We've got a customer who builds industrial robot arms for loads of 20 to 60 kg, and they want a reducer for the shoulder and elbow joints. It's 4,000 a year, some of them sold through dealers as spares, so a fitter must be able to get an old one out of its casting without a hammer. Motor to output is 113:1. It has to give 500 N m at 15 r/min and survive 1,250 N m in an emergency stop. It's also the joint's only bearing: 1,600 N m of tilting and 5 kN of thrust. Lost motion 1 arcminute at most, 6,000 hours at rated load, under 12 kg. The joint is filled with grease, and none may get out.

The arm casting has a 160 H7 bore and eighteen M8 threads on a 176 mm circle, at 0, 15, 29, 43 and 57 degrees either side of the long axis, at both ends. Ribs leave 180 mm across the short axis. We may reach 20 mm into the casting and 75 mm out from its face. The driven arm has a 140 H7 recess and takes twelve M10 screws in three equal groups: 9 degrees either side of a group's middle on a 117 circle, 27 degrees on a 122 circle. One 6 mm dowel sits 52.5 mm out, in the middle of one group. The motor shaft comes in on centre through the casting. They'll cut any drive end we draw, up to 25 mm across. Both arms close off the open faces.

Works cost should stay under €900. We're a gear and grinding shop: stock hobs only, no form-grinding or groove-grinding machines, and I'm not buying any for this job.

---

## What the joint asks for

At 15 r/min the motor turns at 15 × 113 = 1,695 r/min and gives 500 / 113 = 4.4 N m before losses, or 11 N m at the peak. That is easy. The hard part is lost motion. One arcminute at a radius of 70 mm is 0.02 mm, and the shop's hobbed gears need about 0.06 mm of play.

## Keeping gear play away from the output

| Option | At the brief's limits | Verdict |
|---|---|---|
| Planetary stages | 0.06 mm of play at a radius of 40 mm is 5 arcminutes | Loses |
| Strain wave gear | 226 teeth on about 130 mm are 0.58 mm in module; the whole emergency stop goes through one thin flexing cup | Loses |
| Single cycloid stage | About 113 pins on a 140 mm circle stand 3.9 mm apart, too close for 6 mm pins | Loses |
| Spur stage, then cycloid stage | Spur gear play is divided by 40 | Chosen |

Forty pins and 39 lobes give 40:1 between cranks and output. Gears of 42 teeth on a 15-tooth pinion make the total 1 + 40 × 42 / 15 = 113. Module 1.25 is a stock hob. The sum of teeth, 57, divides by three, so three identical gears mesh with their cranks all in step.

Three cranks at 36 mm leave the centre free for the motor's pinion. They also carry the output torque, so no separate output pins are needed. Two discs run half a turn apart, and their orbiting forces largely cancel. At rated torque that force is 250 N m / (40 × 1.25 mm) = 5.0 kN a disc, across the throw.

## Fitting gears and motor into the depth

With the gears on the motor side, a 7 mm gear and its 1 mm circlip outside the hold flange would reach 16.5 + 8 = 24.5 mm into the casting. The limit is 20. So the gears sink into a pocket in the output face, 16 mm below it, and the pinion reaches them through the middle. It measures 22 mm over its tips. In the 26 mm hole of a disc that orbits by 1.25 mm, it keeps 0.75 mm.

## Making the reducer the arm's bearing

Two angular contact ball bearings, 120 × 150 × 16 with a 40 degree angle, stand against the two ends of the pin ring. Back to back, their load centres lie 34.3 + 135 × tan 40° = 148 mm apart. Face to face it would be 79 mm. The tilting moment then puts 1,600 / 0.148 = 10.8 kN on each, about half of what the other arrangement gives. Their outer rings also shut the pins in. A ground spacer sets 4 to 5 kN of preload.

The output body is split so that the discs can go in. Three posts on the carrier pass through the discs and meet the hold flange. Half the peak torque, 625 N m, crosses that joint, and tilting adds 10.8 kN of side load. Six M10 screws at 73 N m pull about 36 kN each, and the main bearings push back with up to 25 kN in all. Friction holds (6 × 36 − 25) kN × 0.15 = 29 kN sideways, or 1,350 N m at a radius of 47 mm; both loads together use about five sixths of it. They need 31 kN a screw, and tightening scatter and settling may leave less, so the least pull must be worked out before release. Dowels only locate.

## Lobes, pins and cranks without slack

The lobes have 0.002 mm of play on the driving flanks and 0.005 at the tips. An aluminium housing would be lighter, but 40 K warmer it would outgrow the steel discs by about 0.03 mm at the pins. The mass limit leaves room for iron.

Without a form wheel, the flanks are generated with a flat wheel and run out into a milled relief at each root. Without a groove grinder, the pin seats are reamed as whole holes, and the ring is then bored away to 139.5 mm. The cost aim settles this too: no new machine, and one drawing each for discs, cranks and gears. The lobes stand a quarter pitch off the crank bores, so a disc turned over serves as the other.

Rollers run directly on the crank and in the disc. Separate bearing rings would cut into the 4.75 mm web between crank bore and post window. Tapered bearings 30202 carry each crank. The torque alone loads each with 500 / (3 × 36 mm) / 2 = 2.3 kN at rated load. A ground shim keeps preload to 0.5 to 0.8 kN, because more would cost life.

## Materials and processes

| Piece | Material | Process, and what it asks |
|---|---|---|
| Housing | Ductile iron | Sand-cast with a thick ring, reamed, bored, ground; painted outside |
| Carrier | 42CrMo4 | Forged with pocket and posts, turned, milled |
| Hold flange | 42CrMo4 | Forged, turned, drilled; ground and bored with its carrier |
| Cycloid disc, 2 | 100Cr6 | Milled from a forged blank, hardened, ground |
| Crankshaft, 3 | 16MnCr5 | Turned, milled, hobbed, carburised, ground; needs reliefs |
| Spur gear, 3 | 16MnCr5 | Turned, broached, hobbed, carburised |
| Ring pin, 40 | 100Cr6 | Headed, hardened, centreless ground |
| Thrust washer, 6; crank shim, 3 | Spring steel | Stamped, ground flat |
| Preload spacer | C45 | Laser-cut, ground to suit |

Bearings, roller sets, seals, circlips, screws and dowels are bought. Main bearings, roller sets and lip seal are specials. There are no cables or sensors here; those belong to the arm.

## Faces to the two arms

The flange is 189 mm across: the 176 mm circle plus a 13 mm screw head. Flats at 162 mm just clear the heads and the 161.5 mm barrel. An O-ring seals the spigot, and a lip seal closes the gap round the carrier. The joint between output face and driven arm has no seal in the model yet; it needs sealant or an O-ring, to be agreed with the customer.

## Putting it together and taking it apart

1. Stand the carrier on its output face. Fit the upper cups, dowels and upper main bearing.
2. Lower the warmed housing over the bearing, then the cranks. Splined sockets hold these in phase.
3. Add discs, roller sets and pins, then the lower washers and cones.
4. Fit the hold flange with its own bearings, shims and spacer, and tighten the screws.
5. Turn the unit over. Fit gears and circlips, then the seals.

A master gap in each spline lets a gear go on in one position only. Two M8 threads jack the unit out of the arm. Three M6 holes lift the hold flange, and 3 mm holes let the main bearings be pushed off.

## Check against the brief

| Target | Verdict |
|---|---|
| Ratio 113 | Met |
| 500 N m, peak 1,250 | To be tested; lobe contact is estimated at 2,100 MPa at the peak |
| 1,600 N m tilting, 5 kN thrust | To be tested with the bearing maker |
| Lost motion 1 arcminute | To be tested; estimated at 0.9 (lobes 0.4, gears 0.2, splines 0.27), before wind-up and pitch errors |
| 6,000 hours | To be tested; tapered crank bearings are estimated at 14,000; roller sets, at up to 2.3 + 1.7 = 4.0 kN, still need their sum |
| Under 12 kg | Met by estimate, about 10 |
| 20 mm in, 75 mm out | Met: 16.5 and 67.5 |
| 180 mm between ribs | Met: 162 |
| Drive end up to 25 mm | Met: 22 |
| Both arms' bores and screws | Met: 160 and 140 h7; 18 holes on 176; 12 M10 on 117 and 122; dowel at 52.5 |
| No grease leaks | Open: output face unsealed; then to be tested |
| Removal without a hammer | Met: jacking threads |
| €900 | Not costed; served by the shared drawings and existing machines; specials and disc grinding must be priced first |
| 4,000 a year | Capacity to be confirmed |

The first two weak spots stay open; the others are trade-offs I accept:

- **Lost motion:** reamed grooves have more pitch error than ground ones, so pins are picked to suit and every unit gets an end test. Only 0.13 arcminutes are left for these errors and wind-up; if their sum comes out higher, the spline play must shrink.
- **Grinding time:** flat-wheel grinding takes about 80 minutes a disc, or 2 × 80 min × 4,000 = 10,700 machine hours a year. One machine has at most 8,760, so the shop must free at least two, or the cycle must get shorter.
- **Matched halves:** carrier and hold flange are finished together and can't be swapped between units.
- **Hand work:** the gears are fitted by hand, and the lip seal needs a fitting sleeve.

design.py (build123d, millimetres) builds the pieces and their assembly, and ends with product, the parts list, where each made piece names the folder of its shop programs.

FILE: design.py
"""Two-stage cycloidal (RV) reducer for a robot joint, ratio 113, 500 N m.

The motor's pinion turns three spur gears, each on a crankshaft. The cranks make two lobed discs
orbit in a ring of pins; the discs creep round and take the cranks and the carrier with them.
"""
from math import acos, atan2, cos, degrees, hypot, pi, radians, sin, sqrt, tan

from build123d import *


# Housing; heights count from the face of the hold flange
flange_d = 189
flange_z = 16.5
flange_t = 17.5
across_flats = 162
flat_edge = 0.3  # both long edges of each flat are broken
flat_edge_from, flat_edge_r = 13, 4.7  # the upper break runs out this far from the flat's middle, clear of the barrel
barrel_d = 161.5
barrel_top = 64
barrel_root_r = 0.8
spigot_d = 160  # h7 pilot in the arm casting
spigot_lead = 3
edge = 0.5  # broken edges and lead-ins
bolt_circle = 176
bolt_d = 9  # ISO 273 clearance for M8
bolt_mouth_d = 9.4  # only broken, so that a cap screw bears on 50 mm2 of bare iron
bolt_angles = (-57, -43, -29, -15, 0, 15, 29, 43, 57)
jack_d = 8  # M8 jacking threads
jack_mouth_d = 8.6
jack_angle = 7.5
o_ring_bore, o_ring_cord = 152, 3  # stretched 2% in its groove, and squeezed 19% by the arm's bore
o_groove_z, o_groove_w, o_groove_d = 11, 4, 155.2
o_groove_edge = 0.2  # ISO 3601-2: broken, so that it doesn't nick the ring
seal_d, seal_w = 155, 8
seal_lead, seal_lead_angle = 1.5, 20  # DIN 3760 lead-in of the seal's bore

# Cycloid stage
pins = 40
pin_circle = 140
pin_groove_d = 6  # reamed, and the bearing seats ground true to them
pin_d = pin_groove_d - 0.002  # sorted in steps of 0.001, and picked for each ring and its discs; free to turn in its groove
ring_bore = 139.5
ring_z = 21
throw = 1.25
disc_t = 9
disc_gap = 0.1
disc_hole_d = 26
# The lobes are ground after hardening, true to the crank bores. The output's backlash is 0.4 arcminutes from them, and under 1 in all
flank_play, tip_play = 0.002, 0.005  # to the pins: on the driving flanks, and at the tips
lobe_edge = 0.3  # lead-in for the pins
root_relief_d, root_relief = 5, 0.5  # the ground flanks run out into it; it also holds grease
window_play = 0.5
lobes = pins - 1
lobe_phase = 90 / lobes  # a quarter pitch off the bores, so that one disc, turned over, serves as the other
shortening = throw * pins / (pin_circle / 2)
ring_shrink = (tip_play - flank_play) / (1 - sqrt(1 - shortening**2))  # the lobes suit a smaller ring of thinner pins, which gives both plays
pin_shrink = ring_shrink - tip_play
root_relief_r = pin_circle / 2 - throw - pin_d / 2 - tip_play - root_relief + root_relief_d / 2
ring_w = 2 * disc_t + 3 * disc_gap
ring_top = ring_z + ring_w
pin_length = 2 * disc_t

# Bearings
main_bore, main_d, main_w = 120, 150, 16  # the sizes of 71824, ordered with a contact angle of 40 degrees
main_balls, main_ball_d = 36, 8.7
main_seat_d = main_bore + 0.02  # m5
housing_seat_d = main_d - 0.03  # N7
shoulder_d = 131
knock_d, knock_r = 3, 62.5  # three holes behind each inner ring, to push it off its seat
spacer_bore, spacer_t = 120.4, 1.5  # ground to suit, for 4 to 5 kN of preload
taper_bore, taper_d, taper_w = 15, 35, 11.75  # ISO 355, 30202
cone_w, cup_w = 11, 10
cup_seat_d = taper_d - 0.02  # N7, since the load goes round in the cup
taper_rollers = 13
# The rollers come in grades 0.001 apart; each set is picked for its measured bore and eccentric, to run from 0 to 0.002 tight
rollers, roller_d, roller_length = 14, 5, 7
washer_d, washer_bore, washer_t = 33, 15.2, 1.4
shim_d, shim_bore, shim_t = 34.8, 29, 1  # ground to suit, 0.5 to 1.45, for 0.5 to 0.8 kN of preload
bore_clip_t, bore_groove_d, bore_groove_w = 1.5, 37, 1.6  # DIN 472, 35
housing_z = ring_z - main_w
spacer_z = housing_z - spacer_t
shoulder_z = ring_top + main_w
upper_clip_z = ring_top + washer_t + taper_w
lower_clip_z = ring_z - washer_t - taper_w - shim_t

# Carrier and hold flange; a crank lies on their +X. Their bearing seats and dowel holes are finished with the two screwed together, and they stay a pair
carrier_d = 140  # h7 pilot in the driven arm
carrier_top = 84
carrier_edge, carrier_edge_angle = 1.5, 30  # lead-in of the pilot, and seat of the seal's fitting sleeve
carrier_angle = 103.5
shoulder_step = 1
undercut_w, undercut = 0.9, 0.3  # at a ground shoulder, so that a flat ring seats and stays centred
cranks = 3
crank_r = 36
pocket_d, pocket_z, pocket_root_r, pocket_edge = 88, 60, 8, 2.5
lobe_d, lobe_z = 57, 59.5
passage_d = 28  # for the motor's pinion
face_thread_d, face_mouth_d = 10, 10.8
face_thread_depth, face_drill_depth = 15, 19.5
face_rows = ((117, 9), (122, 27))  # circle, and angle to each side of a land's middle
index_d, index_r = 6, 52.5
index_depth = 10
post_d, post_gap, post_corner_r = 114, 49, 6
screw_d, screw_length, screw_r, screw_angle = 10, 25, 47, 15  # class 12.9, 73 N m, with thread locker
screw_head_d, screw_head_h, screw_key = 16, 10, 8  # ISO 4762
screw_hole_d, counterbore_d, counterbore_depth = 11, 17, 11
post_thread_depth, post_drill_depth = 18, 22.5
dowel_d, dowel_length, dowel_r, dowel_depth = 8, 24, 37, 12  # ISO 2338
dowel_press_d = dowel_d - 0.02  # in the posts; the hold flange has H7
lift_d, lift_r = 6, 52.5  # M6 over each post: screws there lift the hold flange off its dowels
ream_stock = 0.2
tap_pitch = {6: 1, 8: 1.25, 10: 1.5}
drill_point = 140
carrier_lead = carrier_edge / tan(radians(carrier_edge_angle))

# Crankshaft; the upper eccentric and one spline tooth lie on its +X
crank_z = 8
crank_top = 69
crank_angle = 24.5
eccentric_d = 26
journal_d = taper_bore + 0.01  # m5
relief_w, middle_relief_d = 1.5, 23  # between the eccentrics
centre_mouth_d, centre_d, centre_depth, centre_angle = 4.25, 2, 4, 60  # DIN 332 A
spline_module, spline_teeth, spline_shift = 1.25, 10, 0.8  # involute, with stub teeth
spline_tip_d = 14.9  # passes the bore of the upper cone, and its circlips without overstretching them
spline_major_d, spline_minor_d = 15.3, 12.5  # in the gear
spline_play, spline_edge = 0.02, 0.3
spline_z = 59
# One gap of the spline has a wider, round root, and one tooth in the gear fills it: a gear goes on in one position only, in time with the throw
master_d, master_r, master_play = 2.2, 6.8, 0.1
neck_d, neck_z, journal_top = 11.2, 55, 49.5  # room for the hob to run out
gear_clip_t, gear_groove_d, gear_groove_w = 1, 14.3, 1.1  # DIN 471, 15
gear_clip_angle = 205
disc_bore_d = eccentric_d + 2 * roller_d
eccentric_w = ring_w / 2
journal_relief_d = taper_bore - 2 * undercut

# Spur gear
gear_module, gear_teeth = 1.25, 42
gear_backlash = 0.06
pressure_angle = 20
gear_top, gear_w = 68, 7
recess_d, recess_depth, recess_root_r = 27.5, 3, 0.8
pinion_teeth = 15  # on the motor, shifted by 0.3
gear_tip_d = gear_module * (gear_teeth + 2)
recess_z = gear_top - recess_depth
gear_z = gear_top - gear_w
gear_grooves = (recess_z, gear_z - gear_groove_w)
total_ratio = 1 + pins * gear_teeth / pinion_teeth

rated_torque, peak_torque = 500, 1250  # N m
rated_moment = 1600  # N m, tilting
rated_thrust = 5000  # N

ON_FLOOR = (Align.CENTER, Align.CENTER, Align.MIN)


def polar(r, angle):
    return r * cos(radians(angle)), r * sin(radians(angle))


crank_angles = [k * 360 / cranks for k in range(cranks)]
land_angles = [a + 180 / cranks for a in crank_angles]
crank_spots = [polar(crank_r, a) for a in crank_angles]
face_spots = [polar(d / 2, a + side * off) for a in land_angles for d, off in face_rows for side in (-1, 1)]
index_spot = polar(index_r, land_angles[1])
screw_spots = [polar(screw_r, a + side * screw_angle) for a in land_angles for side in (-1, 1)]
dowel_spots = [polar(dowel_r, a) for a in land_angles]
lift_spots = [polar(lift_r, a) for a in land_angles]
knock_spots = [polar(knock_r, a) for a in crank_angles]
master_spot = polar(master_r, -180 / spline_teeth)
seal_mouth_d = seal_d + 2 * seal_lead * tan(radians(seal_lead_angle))
bolt_spots = [polar(bolt_circle / 2, a + half) for half in (0, 180) for a in bolt_angles]
jack_spots = [polar(bolt_circle / 2, jack_angle + half) for half in (0, 180)]

# The pin grooves are clocked so that a pin lies in the upper disc's root when the throw points at it
pin_phase = ((crank_angle + lobes * (carrier_angle + lobe_phase)) / pins) % (360 / pins)
pin_spots = [polar(pin_circle / 2, pin_phase + k * 360 / pins) for k in range(pins)]


def half_section(points, chamfers=(), fillets=()):
    """A section to revolve about Z, from (radius, height) corners; chamfers and fillets are (corner number, size)."""
    with BuildSketch(mode=Mode.PRIVATE) as section:
        Polygon(*points, align=None)
        for treat, corners in ((chamfer, chamfers), (fillet, fillets)):
            for k, size in corners:
                treat(section.vertices().sort_by_distance((*points[k], 0))[0], size)
    return Plane.XZ * section.sketch


def blind_hole(d, depth, mouth_d, drill_d=None, drill_depth=None, mouth_angle=90):
    """A chamfered hole down from z = 0. It ends in the point of its drill, which may go deeper than the thread or seat."""
    drill_d, drill_depth = drill_d or d, drill_depth or depth
    tip = drill_depth + drill_d / 2 / tan(radians(drill_point / 2))
    mouth = (mouth_d - d) / 2 / tan(radians(mouth_angle / 2))
    points = [(0, 0), (mouth_d / 2, 0), (d / 2, -mouth), (d / 2, -depth), (drill_d / 2, -depth), (drill_d / 2, -drill_depth), (0, -tip)]
    with BuildPart(mode=Mode.PRIVATE) as hole:
        revolve(half_section(list(dict.fromkeys(points))), Axis.Z)
    return hole.part


def tooth_half_angle(r, module, teeth, shift, thinner):
    """Half the angle that an involute tooth takes up at radius r."""
    alpha, pitch_r = radians(pressure_angle), module * teeth / 2
    roll = acos(min(1, pitch_r * cos(alpha) / r))
    thickness = module * (pi / 2 + 2 * shift * tan(alpha)) - thinner
    return degrees(thickness / (2 * pitch_r) + tan(alpha) - alpha - tan(roll) + roll)


def toothed_outline(module, teeth, root_d, tip_d, shift=0, thinner=0):
    """Involute teeth, the first one on +X."""
    steps = 6
    radii = [(root_d + (tip_d - root_d) * k / steps) / 2 for k in range(steps + 1)]
    flank = [(r, tooth_half_angle(r, module, teeth, shift, thinner)) for r in radii]
    with BuildSketch(mode=Mode.PRIVATE) as outline:
        with BuildLine():
            for k in range(teeth):
                middle = k * 360 / teeth
                rising = [polar(r, middle - half) for r, half in flank]
                falling = [polar(r, middle + half) for r, half in reversed(flank)]
                Spline(rising)
                RadiusArc(rising[-1], falling[0], -tip_d / 2)
                Spline(falling)
                RadiusArc(falling[-1], polar(root_d / 2, middle + 360 / teeth - flank[0][1]), -root_d / 2)
        make_face()
    return outline.sketch


def lobe_point(lobe, under=0):
    """A point of the disc's outline, or that far under it: a shortened epicycloid, less the pin's radius. Whole numbers are roots."""
    t, r = 2 * pi * lobe / lobes, pin_circle / 2 - ring_shrink
    x, y = r * cos(t) - throw * cos(pins * t), r * sin(t) - throw * sin(pins * t)
    nx, ny = r * cos(t) - pins * throw * cos(pins * t), r * sin(t) - pins * throw * sin(pins * t)
    back = (pin_d / 2 - pin_shrink + under) / hypot(nx, ny)
    x, y = x - back * nx, y - back * ny
    return polar(hypot(x, y), degrees(atan2(y, x)) + lobe_phase)


def lobed_outline(under=0):
    """The lobes, each from tip to tip. Their points lie closer at the root, where the outline runs fastest."""
    steps = 20
    along = [u * (0.25 + 0.75 * abs(u)) / 2 for u in (i / steps for i in range(-steps, steps + 1))]
    with BuildSketch(mode=Mode.PRIVATE) as outline:
        with BuildLine():
            for k in range(lobes):
                Spline([lobe_point(k + t, under) for t in along])
        make_face()
    return outline.sketch


def post_outlines(grow=0):
    """The three posts: what three slots along the cranks leave of a circle. Grown, they are the windows of a disc."""
    with BuildSketch(mode=Mode.PRIVATE) as posts:
        Circle(post_d / 2 + grow)
        with PolarLocations(0, cranks):
            Rectangle(post_d, post_gap - 2 * grow, align=(Align.MIN, Align.CENTER), mode=Mode.SUBTRACT)
        fillet(posts.vertices(), post_corner_r + grow)
    return posts.sketch


def make_housing():
    flange_top, seal_z = flange_z + flange_t, barrel_top - seal_w
    groove_top = o_groove_z + o_groove_w
    corners = [
        (housing_seat_d / 2, housing_z), (spigot_d / 2, housing_z),
        (spigot_d / 2, o_groove_z), (o_groove_d / 2, o_groove_z), (o_groove_d / 2, groove_top), (spigot_d / 2, groove_top),
        (spigot_d / 2, flange_z), (flange_d / 2, flange_z), (flange_d / 2, flange_top), (barrel_d / 2, flange_top),
        (barrel_d / 2, barrel_top), (seal_mouth_d / 2, barrel_top), (seal_d / 2, barrel_top - seal_lead), (seal_d / 2, seal_z), (housing_seat_d / 2, seal_z),
        (housing_seat_d / 2, ring_top), (ring_bore / 2, ring_top), (ring_bore / 2, ring_z), (housing_seat_d / 2, ring_z)]
    chamfers = [(1, spigot_lead), (2, o_groove_edge), (5, o_groove_edge), *((k, edge) for k in (0, 7, 8, 10, 14, 17))]
    with BuildPart() as housing:
        revolve(half_section(corners, chamfers, [(9, barrel_root_r)]), Axis.Z)
        with BuildSketch():  # two flats
            Rectangle(2 * flange_d, across_flats)
        extrude(amount=barrel_top, mode=Mode.INTERSECT)
        with BuildSketch(Plane.YZ):  # their lower edges
            with Locations((-across_flats / 2, flange_z), (across_flats / 2, flange_z)):
                RegularPolygon(flat_edge, 4)
        extrude(amount=flange_d / 2, both=True, mode=Mode.SUBTRACT)
        with BuildSketch(Plane.XY.offset(flange_top)):  # their upper edges, to both sides of the barrel
            with GridLocations(flange_d / 2 + flat_edge_from, across_flats + 2 * (flat_edge_r - flat_edge), 2, 2):
                SlotCenterToCenter(flange_d / 2 - flat_edge_from, 2 * flat_edge_r)
        extrude(amount=-2 * flat_edge, taper=45, mode=Mode.SUBTRACT)
        with BuildSketch(Plane.XY.offset(ring_z)):  # pin grooves
            with Locations(*pin_spots):
                Circle(pin_groove_d / 2)
        extrude(amount=ring_w, mode=Mode.SUBTRACT)
        with Locations(Plane.XY.offset(ring_z)), Locations(*pin_spots):  # their lead-ins
            Cone(pin_groove_d / 2 + edge, pin_groove_d / 2 - edge, 2 * edge, align=ON_FLOOR, mode=Mode.SUBTRACT)
        for spots, d, mouth_d in ((bolt_spots, bolt_d, bolt_mouth_d), (jack_spots, jack_d, jack_mouth_d)):
            with Locations(Plane.XY.offset(flange_top)), Locations(*spots):
                CounterSinkHole(d / 2, mouth_d / 2, flange_t, 90)
            with Locations(*[Location((x, y, flange_z), (180, 0, 0)) for x, y in spots]):  # no burr stands on the seating face
                CounterSinkHole(d / 2, mouth_d / 2, flange_t / 2, 90)
    return housing.part


def make_carrier():
    step_z = shoulder_z + shoulder_step
    corners = [
        (passage_d / 2, ring_top), (main_seat_d / 2, ring_top), (main_seat_d / 2, shoulder_z), (shoulder_d / 2, shoulder_z),
        (shoulder_d / 2, step_z), (carrier_d / 2, step_z), (carrier_d / 2, carrier_top - carrier_lead), (carrier_d / 2 - carrier_edge, carrier_top),
        (pocket_d / 2, carrier_top), (pocket_d / 2, pocket_z), (passage_d / 2, pocket_z)]
    chamfers = [(1, edge), (5, edge), (8, pocket_edge), (10, edge)]
    core_d = screw_d - tap_pitch[screw_d]
    with BuildPart() as carrier:
        revolve(half_section(corners, chamfers, [(9, pocket_root_r)]), Axis.Z)
        extrude(Plane.XY.offset(ring_z) * post_outlines(), amount=ring_w, dir=(0, 0, 1))
        chamfer(carrier.edges().group_by(Axis.Z)[0], edge)  # lead-ins for the discs
        with BuildSketch(Plane.XY.offset(lobe_z)):  # room for the spur gears
            with Locations(*crank_spots):
                Circle(lobe_d / 2)
        extrude(amount=carrier_top - lobe_z, mode=Mode.SUBTRACT)
        with Locations(Plane.XY.offset(ring_top)), Locations(*crank_spots):  # seats of the upper cups
            Cylinder(cup_seat_d / 2, lobe_z - ring_top, align=ON_FLOOR, mode=Mode.SUBTRACT)
            Cone(cup_seat_d / 2 + edge, cup_seat_d / 2, edge, align=ON_FLOOR, mode=Mode.SUBTRACT)
        with Locations(Plane.XY.offset(lobe_z)), Locations(*knock_spots):  # under the spur gears
            Hole(knock_d / 2, lobe_z - shoulder_z)
        with Locations(Plane.XY.offset(upper_clip_z + bore_clip_t - bore_groove_w)), Locations(*crank_spots):
            Cylinder(bore_groove_d / 2, bore_groove_w, align=ON_FLOOR, mode=Mode.SUBTRACT)
        with Locations(Plane.XY.offset(carrier_top)):  # output face
            with Locations(*face_spots):
                add(blind_hole(face_thread_d, face_thread_depth, face_mouth_d, core_d, face_drill_depth), mode=Mode.SUBTRACT)
            with Locations(index_spot):
                add(blind_hole(index_d, index_depth, index_d + edge, index_d - ream_stock, index_depth + 1), mode=Mode.SUBTRACT)
        with Locations(*[Location((x, y, ring_z), (180, 0, 0)) for x, y in screw_spots]):  # post ends
            add(blind_hole(screw_d, post_thread_depth, face_mouth_d, core_d, post_drill_depth), mode=Mode.SUBTRACT)
        with Locations(*[Location((x, y, ring_z), (180, 0, 0)) for x, y in dowel_spots]):
            add(blind_hole(dowel_press_d, dowel_depth, dowel_d + 2 * edge, dowel_d - ream_stock, dowel_depth + 1), mode=Mode.SUBTRACT)
    return carrier.part


def make_hold_flange():
    undercut_r, undercut_top = main_bore / 2 - undercut, spacer_z + undercut_w
    corners = [
        (passage_d / 2, 0), (shoulder_d / 2, 0), (shoulder_d / 2, spacer_z), (undercut_r, spacer_z), (undercut_r, undercut_top),
        (main_seat_d / 2, undercut_top), (main_seat_d / 2, ring_z), (passage_d / 2, ring_z)]
    with BuildPart() as flange:
        revolve(half_section(corners, [(k, edge) for k in (0, 1, 6, 7)]), Axis.Z)
        with Locations(Plane.XY.offset(ring_z)):
            with Locations(*crank_spots):  # seats of the lower cups
                CounterSinkHole(cup_seat_d / 2, cup_seat_d / 2 + edge, ring_z, 90)
            with Locations(*dowel_spots):
                CounterSinkHole(dowel_d / 2, dowel_d / 2 + edge, ring_z, 90)
            with Locations(*lift_spots):
                Hole(lift_d / 2, ring_z)
        with Locations(Plane.XY.offset(spacer_z)), Locations(*knock_spots):
            Hole(knock_d / 2, spacer_z)
        with Locations(Plane.XY.offset(lower_clip_z - bore_clip_t)), Locations(*crank_spots):
            Cylinder(bore_groove_d / 2, bore_groove_w, align=ON_FLOOR, mode=Mode.SUBTRACT)
        with Locations(*[Location((x, y, 0), (180, 0, 0)) for x, y in screw_spots]):
            CounterBoreHole(screw_hole_d / 2, counterbore_d / 2, counterbore_depth, ring_z)
    return flange.part


def make_cycloid_disc():
    face = disc_t / 2
    with BuildPart() as disc:
        for z, under in ((-face, lobe_edge), (lobe_edge - face, 0), (face - lobe_edge, 0), (face, lobe_edge)):
            with BuildSketch(Plane.XY.offset(z)):
                add(lobed_outline(under))
        loft(ruled=True)
        with PolarLocations(root_relief_r, lobes, lobe_phase):
            Cylinder(root_relief_d / 2, disc_t, mode=Mode.SUBTRACT)
        with BuildSketch():
            add(post_outlines(throw + window_play))
            Circle(disc_hole_d / 2)
            with Locations(*crank_spots):
                Circle(disc_bore_d / 2)
        extrude(amount=face, both=True, mode=Mode.SUBTRACT)
        openings = [wire for side in disc.faces().filter_by(Plane.XY) for wire in side.inner_wires()]
        chamfer([e for wire in openings for e in wire.edges()], edge)  # lead-ins for rollers, posts and pinion
    return disc.part


def make_crankshaft():
    middle = ring_z + eccentric_w
    root_d = spline_module * (spline_teeth - 2.5 + 2 * spline_shift)
    corners = [
        (0, crank_z), (journal_d / 2, crank_z), (journal_d / 2, ring_z - undercut_w), (journal_relief_d / 2, ring_z - undercut_w),
        (journal_relief_d / 2, ring_top + undercut_w), (journal_d / 2, ring_top + undercut_w), (journal_d / 2, journal_top),
        (neck_d / 2, neck_z), (neck_d / 2, spline_z), (spline_tip_d / 2, spline_z), (spline_tip_d / 2, crank_top), (0, crank_top)]
    with BuildPart() as crank:
        revolve(half_section(corners, [(1, edge), (10, spline_edge)]), Axis.Z)
        with Locations((-throw, 0, ring_z), (throw, 0, middle + relief_w / 2)):  # two eccentrics
            Cylinder(eccentric_d / 2, eccentric_w - relief_w / 2, align=ON_FLOOR)
        rims = crank.edges().filter_by(GeomType.CIRCLE).filter_by(lambda e: abs(e.radius - eccentric_d / 2) < 0.01).sort_by(Axis.Z)
        chamfer([rims[0], rims[-1]], edge)  # lead-ins for the roller sets
        with Locations((0, 0, middle)):
            Cylinder(middle_relief_d / 2, relief_w)
        with BuildSketch(Plane.XY.offset(spline_z)):  # the gaps of the spline
            Circle(taper_bore)
            add(toothed_outline(spline_module, spline_teeth, root_d, taper_bore, spline_shift), mode=Mode.SUBTRACT)
            with Locations(master_spot):
                Circle(master_d / 2)
        extrude(amount=crank_top - spline_z, mode=Mode.SUBTRACT)
        with BuildSketch(*[Plane.XY.offset(z) for z in gear_grooves]):  # circlip grooves
            Circle(taper_bore)
            Circle(gear_groove_d / 2, mode=Mode.SUBTRACT)
        extrude(amount=gear_groove_w, mode=Mode.SUBTRACT)
        with Locations(Location((0, 0, crank_top)), Location((0, 0, crank_z), (180, 0, 0))):  # centre holes
            add(blind_hole(centre_d, centre_depth, centre_mouth_d, mouth_angle=centre_angle), mode=Mode.SUBTRACT)
    return crank.part


def make_spur_gear():
    corners = [
        (spline_minor_d / 2, gear_z), (gear_tip_d / 2, gear_z), (gear_tip_d / 2, gear_top),
        (recess_d / 2, gear_top), (recess_d / 2, recess_z), (spline_minor_d / 2, recess_z)]
    with BuildPart() as gear:
        revolve(half_section(corners, [(0, spline_edge), (3, edge)], [(4, recess_root_r)]), Axis.Z)
        with BuildSketch(Plane.XY.offset(gear_z)):  # the gaps of the teeth
            Circle(gear_tip_d)
            add(toothed_outline(gear_module, gear_teeth, gear_tip_d - 4.5 * gear_module, gear_tip_d + 0.2, thinner=gear_backlash), mode=Mode.SUBTRACT)
        extrude(amount=gear_w, mode=Mode.SUBTRACT)
        with BuildSketch(Plane.XY.offset(gear_z)):  # splined bore
            add(toothed_outline(spline_module, spline_teeth, spline_minor_d - 0.2, spline_major_d, spline_shift, -spline_play))
            with Locations(master_spot):
                Circle((master_d - master_play) / 2, mode=Mode.SUBTRACT)
        extrude(amount=recess_z - gear_z, mode=Mode.SUBTRACT)
    return gear.part


def make_ring_pin():
    with BuildPart() as pin:
        Cylinder(pin_d / 2, pin_length, align=ON_FLOOR)
        chamfer(pin.edges().filter_by(GeomType.CIRCLE), edge)
    return pin.part


def flat_ring(outside, bore, thickness):
    with BuildPart() as ring:
        with BuildSketch():
            Circle(outside / 2)
            Circle(bore / 2, mode=Mode.SUBTRACT)
        extrude(amount=thickness)
    return ring.part


def make_thrust_washer():
    return flat_ring(washer_d, washer_bore, washer_t)


def make_crank_shim():
    return flat_ring(shim_d, shim_bore, shim_t)


def make_preload_spacer():
    return flat_ring(shoulder_d, spacer_bore, spacer_t)


def make_main_outer_ring():  # its thrust face is z = 0
    pitch_r = (main_bore + main_d) / 4
    corners = [(pitch_r + 2.5, 0), (main_d / 2, 0), (main_d / 2, main_w), (pitch_r + 4.1, main_w), (pitch_r + 4.1, main_w / 2), (pitch_r + 2.5, main_w / 2)]
    with BuildPart() as ring:
        revolve(half_section(corners, [(1, 1), (2, edge)]), Axis.Z)
        with Locations((0, 0, main_w / 2)):
            Torus(pitch_r, main_ball_d / 2 + 0.03, mode=Mode.SUBTRACT)
    return ring.part


def make_main_inner_ring():  # with its balls and cage
    pitch_r = (main_bore + main_d) / 4
    corners = [(main_bore / 2, 0), (pitch_r - 4, 0), (pitch_r - 4, main_w / 2), (shoulder_d / 2, main_w / 2 + 4), (shoulder_d / 2, main_w), (main_bore / 2, main_w)]
    with BuildPart() as ring:
        revolve(half_section(corners, [(0, edge), (5, 1)]), Axis.Z)
        with BuildSketch(Plane.XY.offset(main_w / 2 - 3)):
            Circle(pitch_r + 0.7)
            Circle(pitch_r - 0.7, mode=Mode.SUBTRACT)
        extrude(amount=6)
        with Locations((0, 0, main_w / 2)), PolarLocations(pitch_r, main_balls):
            Sphere(main_ball_d / 2, rotation=(0, 0, 180))
    return ring.part


def make_taper_cup():  # the cone's back face is z = 0
    corners = [(16.3, taper_w - cup_w), (taper_d / 2, taper_w - cup_w), (taper_d / 2, taper_w), (13.8, taper_w)]
    with BuildPart() as cup:
        revolve(half_section(corners, [(2, edge)]), Axis.Z)
    return cup.part


def make_taper_cone():  # with its rollers
    corners = [(taper_bore / 2, 0), (12.8, 0), (12.8, 1.6), (11.6, 1.9), (10.2, 9.4), (10.9, 9.8), (10.9, cone_w), (taper_bore / 2, cone_w)]
    race_angle, roller_angle, length = degrees(atan2(2.5, cup_w)), 2, 7
    with BuildPart() as cone:
        revolve(half_section(corners, [(0, edge)]), Axis.Z)
        with PolarLocations(0, taper_rollers), Locations(Location((13.7, 0, 2.7), (0, roller_angle - race_angle, 0))):
            Cone(2.3, 2.3 - length * tan(radians(roller_angle)), length, align=ON_FLOOR)
    return cone.part


def make_roller_set():
    pitch_r = (eccentric_d + roller_d) / 2
    with BuildPart() as cage:
        with BuildSketch():
            Circle(pitch_r + 1.2)
            Circle(pitch_r - 1.2, mode=Mode.SUBTRACT)
        extrude(amount=disc_t / 2, both=True)
        with PolarLocations(pitch_r, rollers):
            Cylinder(roller_d / 2, roller_length)
    return cage.part


def make_gear_circlip():  # DIN 471, 15 x 1, as it sits in its groove; the gap is on +X
    with BuildPart() as clip:
        with BuildSketch():
            with Locations((-0.4, 0)):
                Circle(gear_groove_d / 2 + 1.8)
            lugs = [polar(gear_groove_d / 2 + 1.85, side * 16) for side in (-1, 1)]
            with Locations(*lugs):
                Circle(1.75)
                Circle(0.85, mode=Mode.SUBTRACT)
            Circle(gear_groove_d / 2, mode=Mode.SUBTRACT)
            Rectangle(gear_groove_d, 1.6, align=(Align.MIN, Align.CENTER), mode=Mode.SUBTRACT)
        extrude(amount=gear_clip_t)
    return clip.part


def make_bore_circlip():  # DIN 472, 35 x 1.5, as it sits in its groove
    with BuildPart() as clip:
        with BuildSketch():
            Circle(bore_groove_d / 2)
            with Locations((0.7, 0)):
                Circle(bore_groove_d / 2 - 2.7, mode=Mode.SUBTRACT)
            lugs = [polar(bore_groove_d / 2 - 3, side * 20) for side in (-1, 1)]
            with Locations(*lugs):
                Circle(2.4)
                Circle(1.25, mode=Mode.SUBTRACT)
            Rectangle(bore_groove_d, 6.6, align=(Align.MIN, Align.CENTER), mode=Mode.SUBTRACT)
        extrude(amount=bore_clip_t)
    return clip.part


def make_lip_seal():  # main lip and dust lip; its steel case and garter spring are drawn as one with the rubber
    shaft, case = carrier_d / 2 - 0.1, seal_d / 2 + 0.1
    corners = [
        (case, 0), (case, seal_w), (shaft + 4.2, seal_w), (shaft + 3.4, seal_w - 0.9), (shaft + 1.6, seal_w - 0.9), (shaft + 0.1, seal_w - 0.3),
        (shaft + 0.1, seal_w - 0.9), (shaft + 1.3, seal_w - 2.4), (shaft, 2), (shaft + 0.9, 1), (shaft + 2.6, 1), (shaft + 2.8, seal_w - 2.4),
        (case - 1.8, seal_w - 2), (case - 1.8, 0)]
    with BuildPart() as seal:
        revolve(half_section(corners, [(0, edge), (1, 0.3)]), Axis.Z)
    return seal.part


def make_o_ring():  # as it sits in its groove
    with BuildPart() as ring:
        Torus((o_groove_d + o_ring_cord) / 2, o_ring_cord / 2)
    return ring.part


def make_carrier_screw():
    corners = [(0, -screw_length), (screw_d / 2, -screw_length), (screw_d / 2, 0), (screw_head_d / 2, 0), (screw_head_d / 2, screw_head_h), (0, screw_head_h)]
    with BuildPart() as screw:
        revolve(half_section(corners, [(1, 0.6), (4, 0.9)]), Axis.Z)
        with BuildSketch(Plane.XY.offset(screw_head_h)):
            RegularPolygon(screw_key / 2, 6, major_radius=False)
        extrude(amount=-5.5, mode=Mode.SUBTRACT)
    return screw.part


def make_dowel():
    with BuildPart() as dowel:
        Cylinder(dowel_d / 2, dowel_length, align=ON_FLOOR)
        chamfer(dowel.edges().filter_by(GeomType.CIRCLE), 0.8)
    return dowel.part


if __name__ == "__main__":
    over = Rot(180, 0, 0)
    on_carrier = Rot(0, 0, carrier_angle)
    crank_axes = [polar(crank_r, carrier_angle + a) for a in crank_angles]
    on_cranks = [Pos(x, y) * Rot(0, 0, crank_angle) for x, y in crank_axes]
    in_bores = [on_carrier * Rot(0, 0, a) * Pos(crank_r, 0) for a in crank_angles]
    upper_disc_z, lower_disc_z = ring_top - disc_gap - disc_t / 2, ring_z + disc_gap + disc_t / 2
    ex, ey = polar(throw, crank_angle)

    disc, crankshaft, gear, pin = make_cycloid_disc(), make_crankshaft(), make_spur_gear(), make_ring_pin()
    washer, shim, roller_set = make_thrust_washer(), make_crank_shim(), make_roller_set()
    outer_ring, inner_ring, cup, cone = make_main_outer_ring(), make_main_inner_ring(), make_taper_cup(), make_taper_cone()
    gear_clip, bore_clip, screw, dowel = make_gear_circlip(), make_bore_circlip(), make_carrier_screw(), make_dowel()

    assembly = Compound(children=[
        Location() * make_housing(),  # Housing-1
        on_carrier * make_carrier(),  # Carrier-1
        on_carrier * make_hold_flange(),  # Hold flange-1
        Pos(ex, ey, upper_disc_z) * on_carrier * disc,  # Cycloid disc-1
        Pos(-ex, -ey, lower_disc_z) * on_carrier * over * disc,  # Cycloid disc-2
        *[at * crankshaft for at in on_cranks],  # Crankshaft
        *[at * gear for at in on_cranks],  # Spur gear
        *[Pos(x, y, ring_z + (ring_w - pin_length) / 2) * pin for x, y in pin_spots],  # Ring pin
        *[at * Pos(side * throw, 0, z) * roller_set for side, z in ((1, upper_disc_z), (-1, lower_disc_z)) for at in on_cranks],  # Roller set
        *[at * Pos(0, 0, z) * washer for z in (ring_top, ring_z - washer_t) for at in on_cranks],  # Thrust washer
        *[at * end * cone for end in (Pos(0, 0, ring_top + washer_t), Pos(0, 0, ring_z - washer_t) * over) for at in on_cranks],  # Taper cone
        *[at * end * cup for end in (Pos(0, 0, ring_top + washer_t), Pos(0, 0, ring_z - washer_t) * over) for at in in_bores],  # Taper cup
        *[at * Pos(0, 0, lower_clip_z) * shim for at in in_bores],  # Crank shim
        *[at * Pos(0, 0, z) * bore_clip for z in (upper_clip_z, lower_clip_z - bore_clip_t) for at in in_bores],  # Bore circlip
        *[Pos(x, y, z) * Rot(0, 0, gear_clip_angle) * gear_clip for z in (recess_z, gear_z - gear_clip_t) for x, y in crank_axes],  # Gear circlip
        *[end * outer_ring for end in (Pos(0, 0, ring_top), Pos(0, 0, ring_z) * over)],  # Main outer ring
        *[end * inner_ring for end in (Pos(0, 0, ring_top), Pos(0, 0, ring_z) * over)],  # Main inner ring
        Pos(0, 0, spacer_z) * make_preload_spacer(),  # Preload spacer-1
        *[on_carrier * Pos(x, y, counterbore_depth) * over * screw for x, y in screw_spots],  # Carrier screw
        *[on_carrier * Pos(x, y, ring_z + dowel_depth - dowel_length) * dowel for x, y in dowel_spots],  # Dowel
        Pos(0, 0, barrel_top - seal_w) * make_lip_seal(),  # Lip seal-1
        Pos(0, 0, o_groove_z + o_groove_w / 2) * make_o_ring(),  # O-ring-1
    ])

    def copies(name, first, last):
        return [f"{name}-{k}" for k in range(first, last + 1)]

    def both_ends(name, k):
        return [f"{name}-{k}", f"{name}-{k + cranks}"]

    def put(names, way, travel):
        return {"put": names, "from": way, "travel": travel}

    UP, DOWN = [0, 0, 1], [0, 0, -1]
    each_crank = range(1, cranks + 1)
    main_bearing = "angular contact ball bearing 120x150x16, 40 degrees"
    taper_bearing = "tapered roller bearing 30202, 15x35x11.75"
    upper_axes = [(x + ex, y + ey, upper_disc_z) for x, y in crank_axes]
    lower_axes = [(x - ex, y - ey, lower_disc_z) for x, y in crank_axes]

    product = {
        "name": f"Robot joint reducer, two-stage cycloidal, ratio {total_ratio:g}, {rated_torque} N m",
        "yearly": 4000,
        "part_of": "industrial robot arm",  # motor, brake, encoder and input pinion belong to the arm
        "stands": False,
        "mounted": ["Housing-1"],
        "pieces": {
            "Housing": {"folder": "housing", "material": "ductile iron", "finish": "#ea701a paint", "inside": "cast iron"},
            # Both forgings are quenched and tempered to about 30 HRC before they are cut
            "Carrier": {"folder": "carrier", "material": "alloy steel 42CrMo4", "finish": "steel"},
            "Hold flange": {"folder": "hold_flange", "material": "alloy steel 42CrMo4", "finish": "steel"},
            "Cycloid disc": {"folder": "cycloid_disc", "material": "bearing steel 100Cr6", "finish": "steel"},
            "Crankshaft": {"folder": "crankshaft", "material": "case-hardening steel 16MnCr5", "finish": "steel"},
            "Spur gear": {"folder": "spur_gear", "material": "case-hardening steel 16MnCr5", "finish": "steel"},
            "Ring pin": {"folder": "ring_pin", "material": "bearing steel 100Cr6", "finish": "steel"},
            "Thrust washer": {"folder": "thrust_washer", "material": "spring steel", "finish": "steel"},
            "Crank shim": {"folder": "crank_shim", "material": "spring steel", "finish": "steel"},
            "Preload spacer": {"folder": "preload_spacer", "material": "steel C45", "finish": "steel"},
            # Main bearings, roller sets and lip seal are specials, made to order by bearing and seal makers
            "Main outer ring": {"bought": main_bearing, "material": "steel", "finish": "steel", "grams": 240},
            "Main inner ring": {"bought": main_bearing, "material": "steel", "finish": "steel", "grams": 310},
            "Taper cup": {"bought": taper_bearing, "material": "steel", "finish": "steel", "grams": 19},
            "Taper cone": {"bought": taper_bearing, "material": "steel", "finish": "steel", "grams": 34},
            "Roller set": {"bought": "cylindrical roller and cage bearing 26x36x9", "material": "steel", "finish": "steel", "grams": 20},
            "Gear circlip": {"bought": "DIN 471 circlip 15x1", "material": "spring steel", "finish": "blackened steel", "grams": 0.7, "flexible": True},
            "Bore circlip": {"bought": "DIN 472 circlip 35x1.5", "material": "spring steel", "finish": "blackened steel", "grams": 3.5, "flexible": True},
            "Carrier screw": {"bought": f"ISO4762 M{screw_d}x{screw_length}", "finish": "blackened steel"},
            "Dowel": {"bought": f"ISO2338 {dowel_d}x{dowel_length}"},
            "Lip seal": {"bought": f"radial shaft seal {carrier_d}x{seal_d}x{seal_w}, NBR", "material": "rubber NBR", "finish": "black rubber", "grams": 55},
            "O-ring": {"bought": f"ORING {o_ring_bore}x{o_ring_cord}", "material": "rubber NBR", "finish": "black rubber"},
        },
        "bodies": {
            "housing": ["Housing-1"],
            "carrier": ["Carrier-1", "Hold flange-1", "Preload spacer-1", *copies("Main inner ring", 1, 2), *copies("Taper cup", 1, 6),
                        *copies("Crank shim", 1, 3), *copies("Bore circlip", 1, 6), *copies("Carrier screw", 1, 6), *copies("Dowel", 1, 3)],
            **{f"crank {k}": [f"Crankshaft-{k}", f"Spur gear-{k}", *both_ends("Roller set", k), *both_ends("Thrust washer", k),
                              *both_ends("Taper cone", k), *both_ends("Gear circlip", k)] for k in each_crank},
            "upper disc": ["Cycloid disc-1"],
            "lower disc": ["Cycloid disc-2"],
        },
        "joins": [
            ["Lip seal-1", "Housing-1", "press"],
            *[[ring, "Housing-1", "press"] for ring in copies("Main outer ring", 1, 2)],
            ["Main inner ring-1", "Carrier-1", "press"],
            ["Main inner ring-2", "Hold flange-1", "press"],
            *[[name, "Carrier-1", "press"] for name in (*copies("Dowel", 1, 3), *copies("Taper cup", 1, 3))],
            *[[name, "Hold flange-1", "press"] for name in copies("Taper cup", 4, 6)],
            *[[name, f"Crankshaft-{k}", "press"] for k in each_crank for name in both_ends("Taper cone", k)],
            *[[name, f"Crankshaft-{k}", "snap"] for k in each_crank for name in both_ends("Gear circlip", k)],
            *[[name, "Carrier-1", "snap"] for name in copies("Bore circlip", 1, 3)],
            *[[name, "Hold flange-1", "snap"] for name in copies("Bore circlip", 4, 6)],
        ],
        # The dowel holes are drilled and reamed through both halves while these are screwed together; the halves get one number and stay a pair
        "tolerances": {"together": [["Carrier", "Hold flange"]]},
        "joints": [
            {"name": "output", "type": "hinge", "on": "housing", "moves": "carrier", "at": [0, 0, ring_top], "axis": UP},
            *[{"name": f"crank {k}", "type": "hinge", "on": "carrier", "moves": f"crank {k}", "at": [*crank_axes[k - 1], ring_top], "axis": UP} for k in each_crank],
            {"name": "upper disc", "type": "hinge", "on": "crank 1", "moves": "upper disc", "at": upper_axes[0], "axis": UP},
            {"name": "lower disc", "type": "hinge", "on": "crank 2", "moves": "lower disc", "at": lower_axes[1], "axis": UP},
        ],
        "loops": [
            *[{"between": ["upper disc", f"crank {k}"], "at": upper_axes[k - 1], "axis": UP} for k in (2, 3)],
            *[{"between": ["lower disc", f"crank {k}"], "at": lower_axes[k - 1], "axis": UP} for k in (1, 3)],
        ],
        "couples": [
            {"follows": "crank 1", "drive": "output", "ratio": -pins, "between": ["Roller set-4", "Cycloid disc-2"]},
            {"follows": "crank 2", "drive": "output", "ratio": -pins, "between": ["Roller set-2", "Cycloid disc-1"]},
            {"follows": "crank 3", "drive": "output", "ratio": -pins, "between": ["Roller set-3", "Cycloid disc-1"]},
        ],
        # Until its screws are in, the unit stands on its output face: each piece is lowered onto the one before and lies there
        "order": [
            *[{"group": f"crank set {k}", "steps": [  # the pressed cone keeps washer and rollers on
                {"put": [f"Crankshaft-{k}"]},
                put([f"Roller set-{k}"], UP, 45),
                put([f"Thrust washer-{k}"], UP, 35),
                put([f"Taper cone-{k}"], UP, 35)]} for k in each_crank],
            {"group": "hold half", "steps": [
                {"put": ["Hold flange-1"]},
                put(copies("Bore circlip", 4, 6), UP, 25),
                put(copies("Crank shim", 1, 3), UP, 20),
                put(copies("Taper cup", 4, 6), UP, 20),
                put(["Preload spacer-1"], UP, 25),
                put(["Main inner ring-2", "Main outer ring-2"], UP, 25)]},
            {"put": ["Carrier-1"]},
            put(copies("Bore circlip", 1, 3), DOWN, 40),
            put(copies("Taper cup", 1, 3), DOWN, 40),
            put(copies("Dowel", 1, 3), DOWN, 20),
            put(["Main inner ring-1", "Main outer ring-1"], DOWN, 55),
            put(["Housing-1"], DOWN, 65),  # warmed to 70 C, so that both outer rings slide in
            *[put([f"@crank set {k}"], DOWN, 75) for k in each_crank],  # three splined sockets in the stand hold them upright and in phase
            put(["Cycloid disc-1"], DOWN, 45),
            put(copies("Roller set", 4, 6), DOWN, 35),
            put(["Cycloid disc-2"], DOWN, 35),
            put(copies("Ring pin", 1, pins), DOWN, 45),
            put(copies("Thrust washer", 4, 6), DOWN, 25),
            put(copies("Taper cone", 4, 6), DOWN, 25),  # the sockets take the force of the press
            put(["@hold half"], DOWN, 30),
            put(copies("Carrier screw", 1, 6), DOWN, 50),
            put(copies("Gear circlip", 4, 6), UP, 35),
            put(copies("Spur gear", 1, 3), UP, 35),
            put(copies("Gear circlip", 1, 3), UP, 25),
            put(["Lip seal-1"], UP, 35),  # greased, over a fitting sleeve on the output face that widens from 133 to the pilot at 15 degrees
            put(["O-ring-1"], DOWN, 20),
        ],
        "show": [
            {"move": {"output": 360 / pins}, "seconds": 1.5, "steady": True},  # one turn of the cranks
            {"move": {"output": 180}, "seconds": 3},
            {"move": {"output": 90}, "seconds": 1.5},
        ],
        "carries": [{"on": ["Carrier-1"], "newtons": rated_thrust}],
        "spec": {
            "grams": 10000,
            "size": [flange_d, across_flats, carrier_top],
            "mates": [["Housing-1", f"PCD {bolt_circle}"], ["Carrier-1", f"M{face_thread_d}"]],
            "loads": [
                {"joint": "output", "newton_metres": peak_torque},
                # The tilting moment, as the pair of forces that makes it on the inner thread circle of the output face
                *[{"on": "Carrier-1", "newtons": round(1000 * rated_moment / face_rows[0][0]), "way": way, "at": [*polar(face_rows[0][0] / 2, a), carrier_top]}
                  for way, a in ((DOWN, carrier_angle + land_angles[0]), (UP, carrier_angle + land_angles[0] + 180))]],
        },
    }
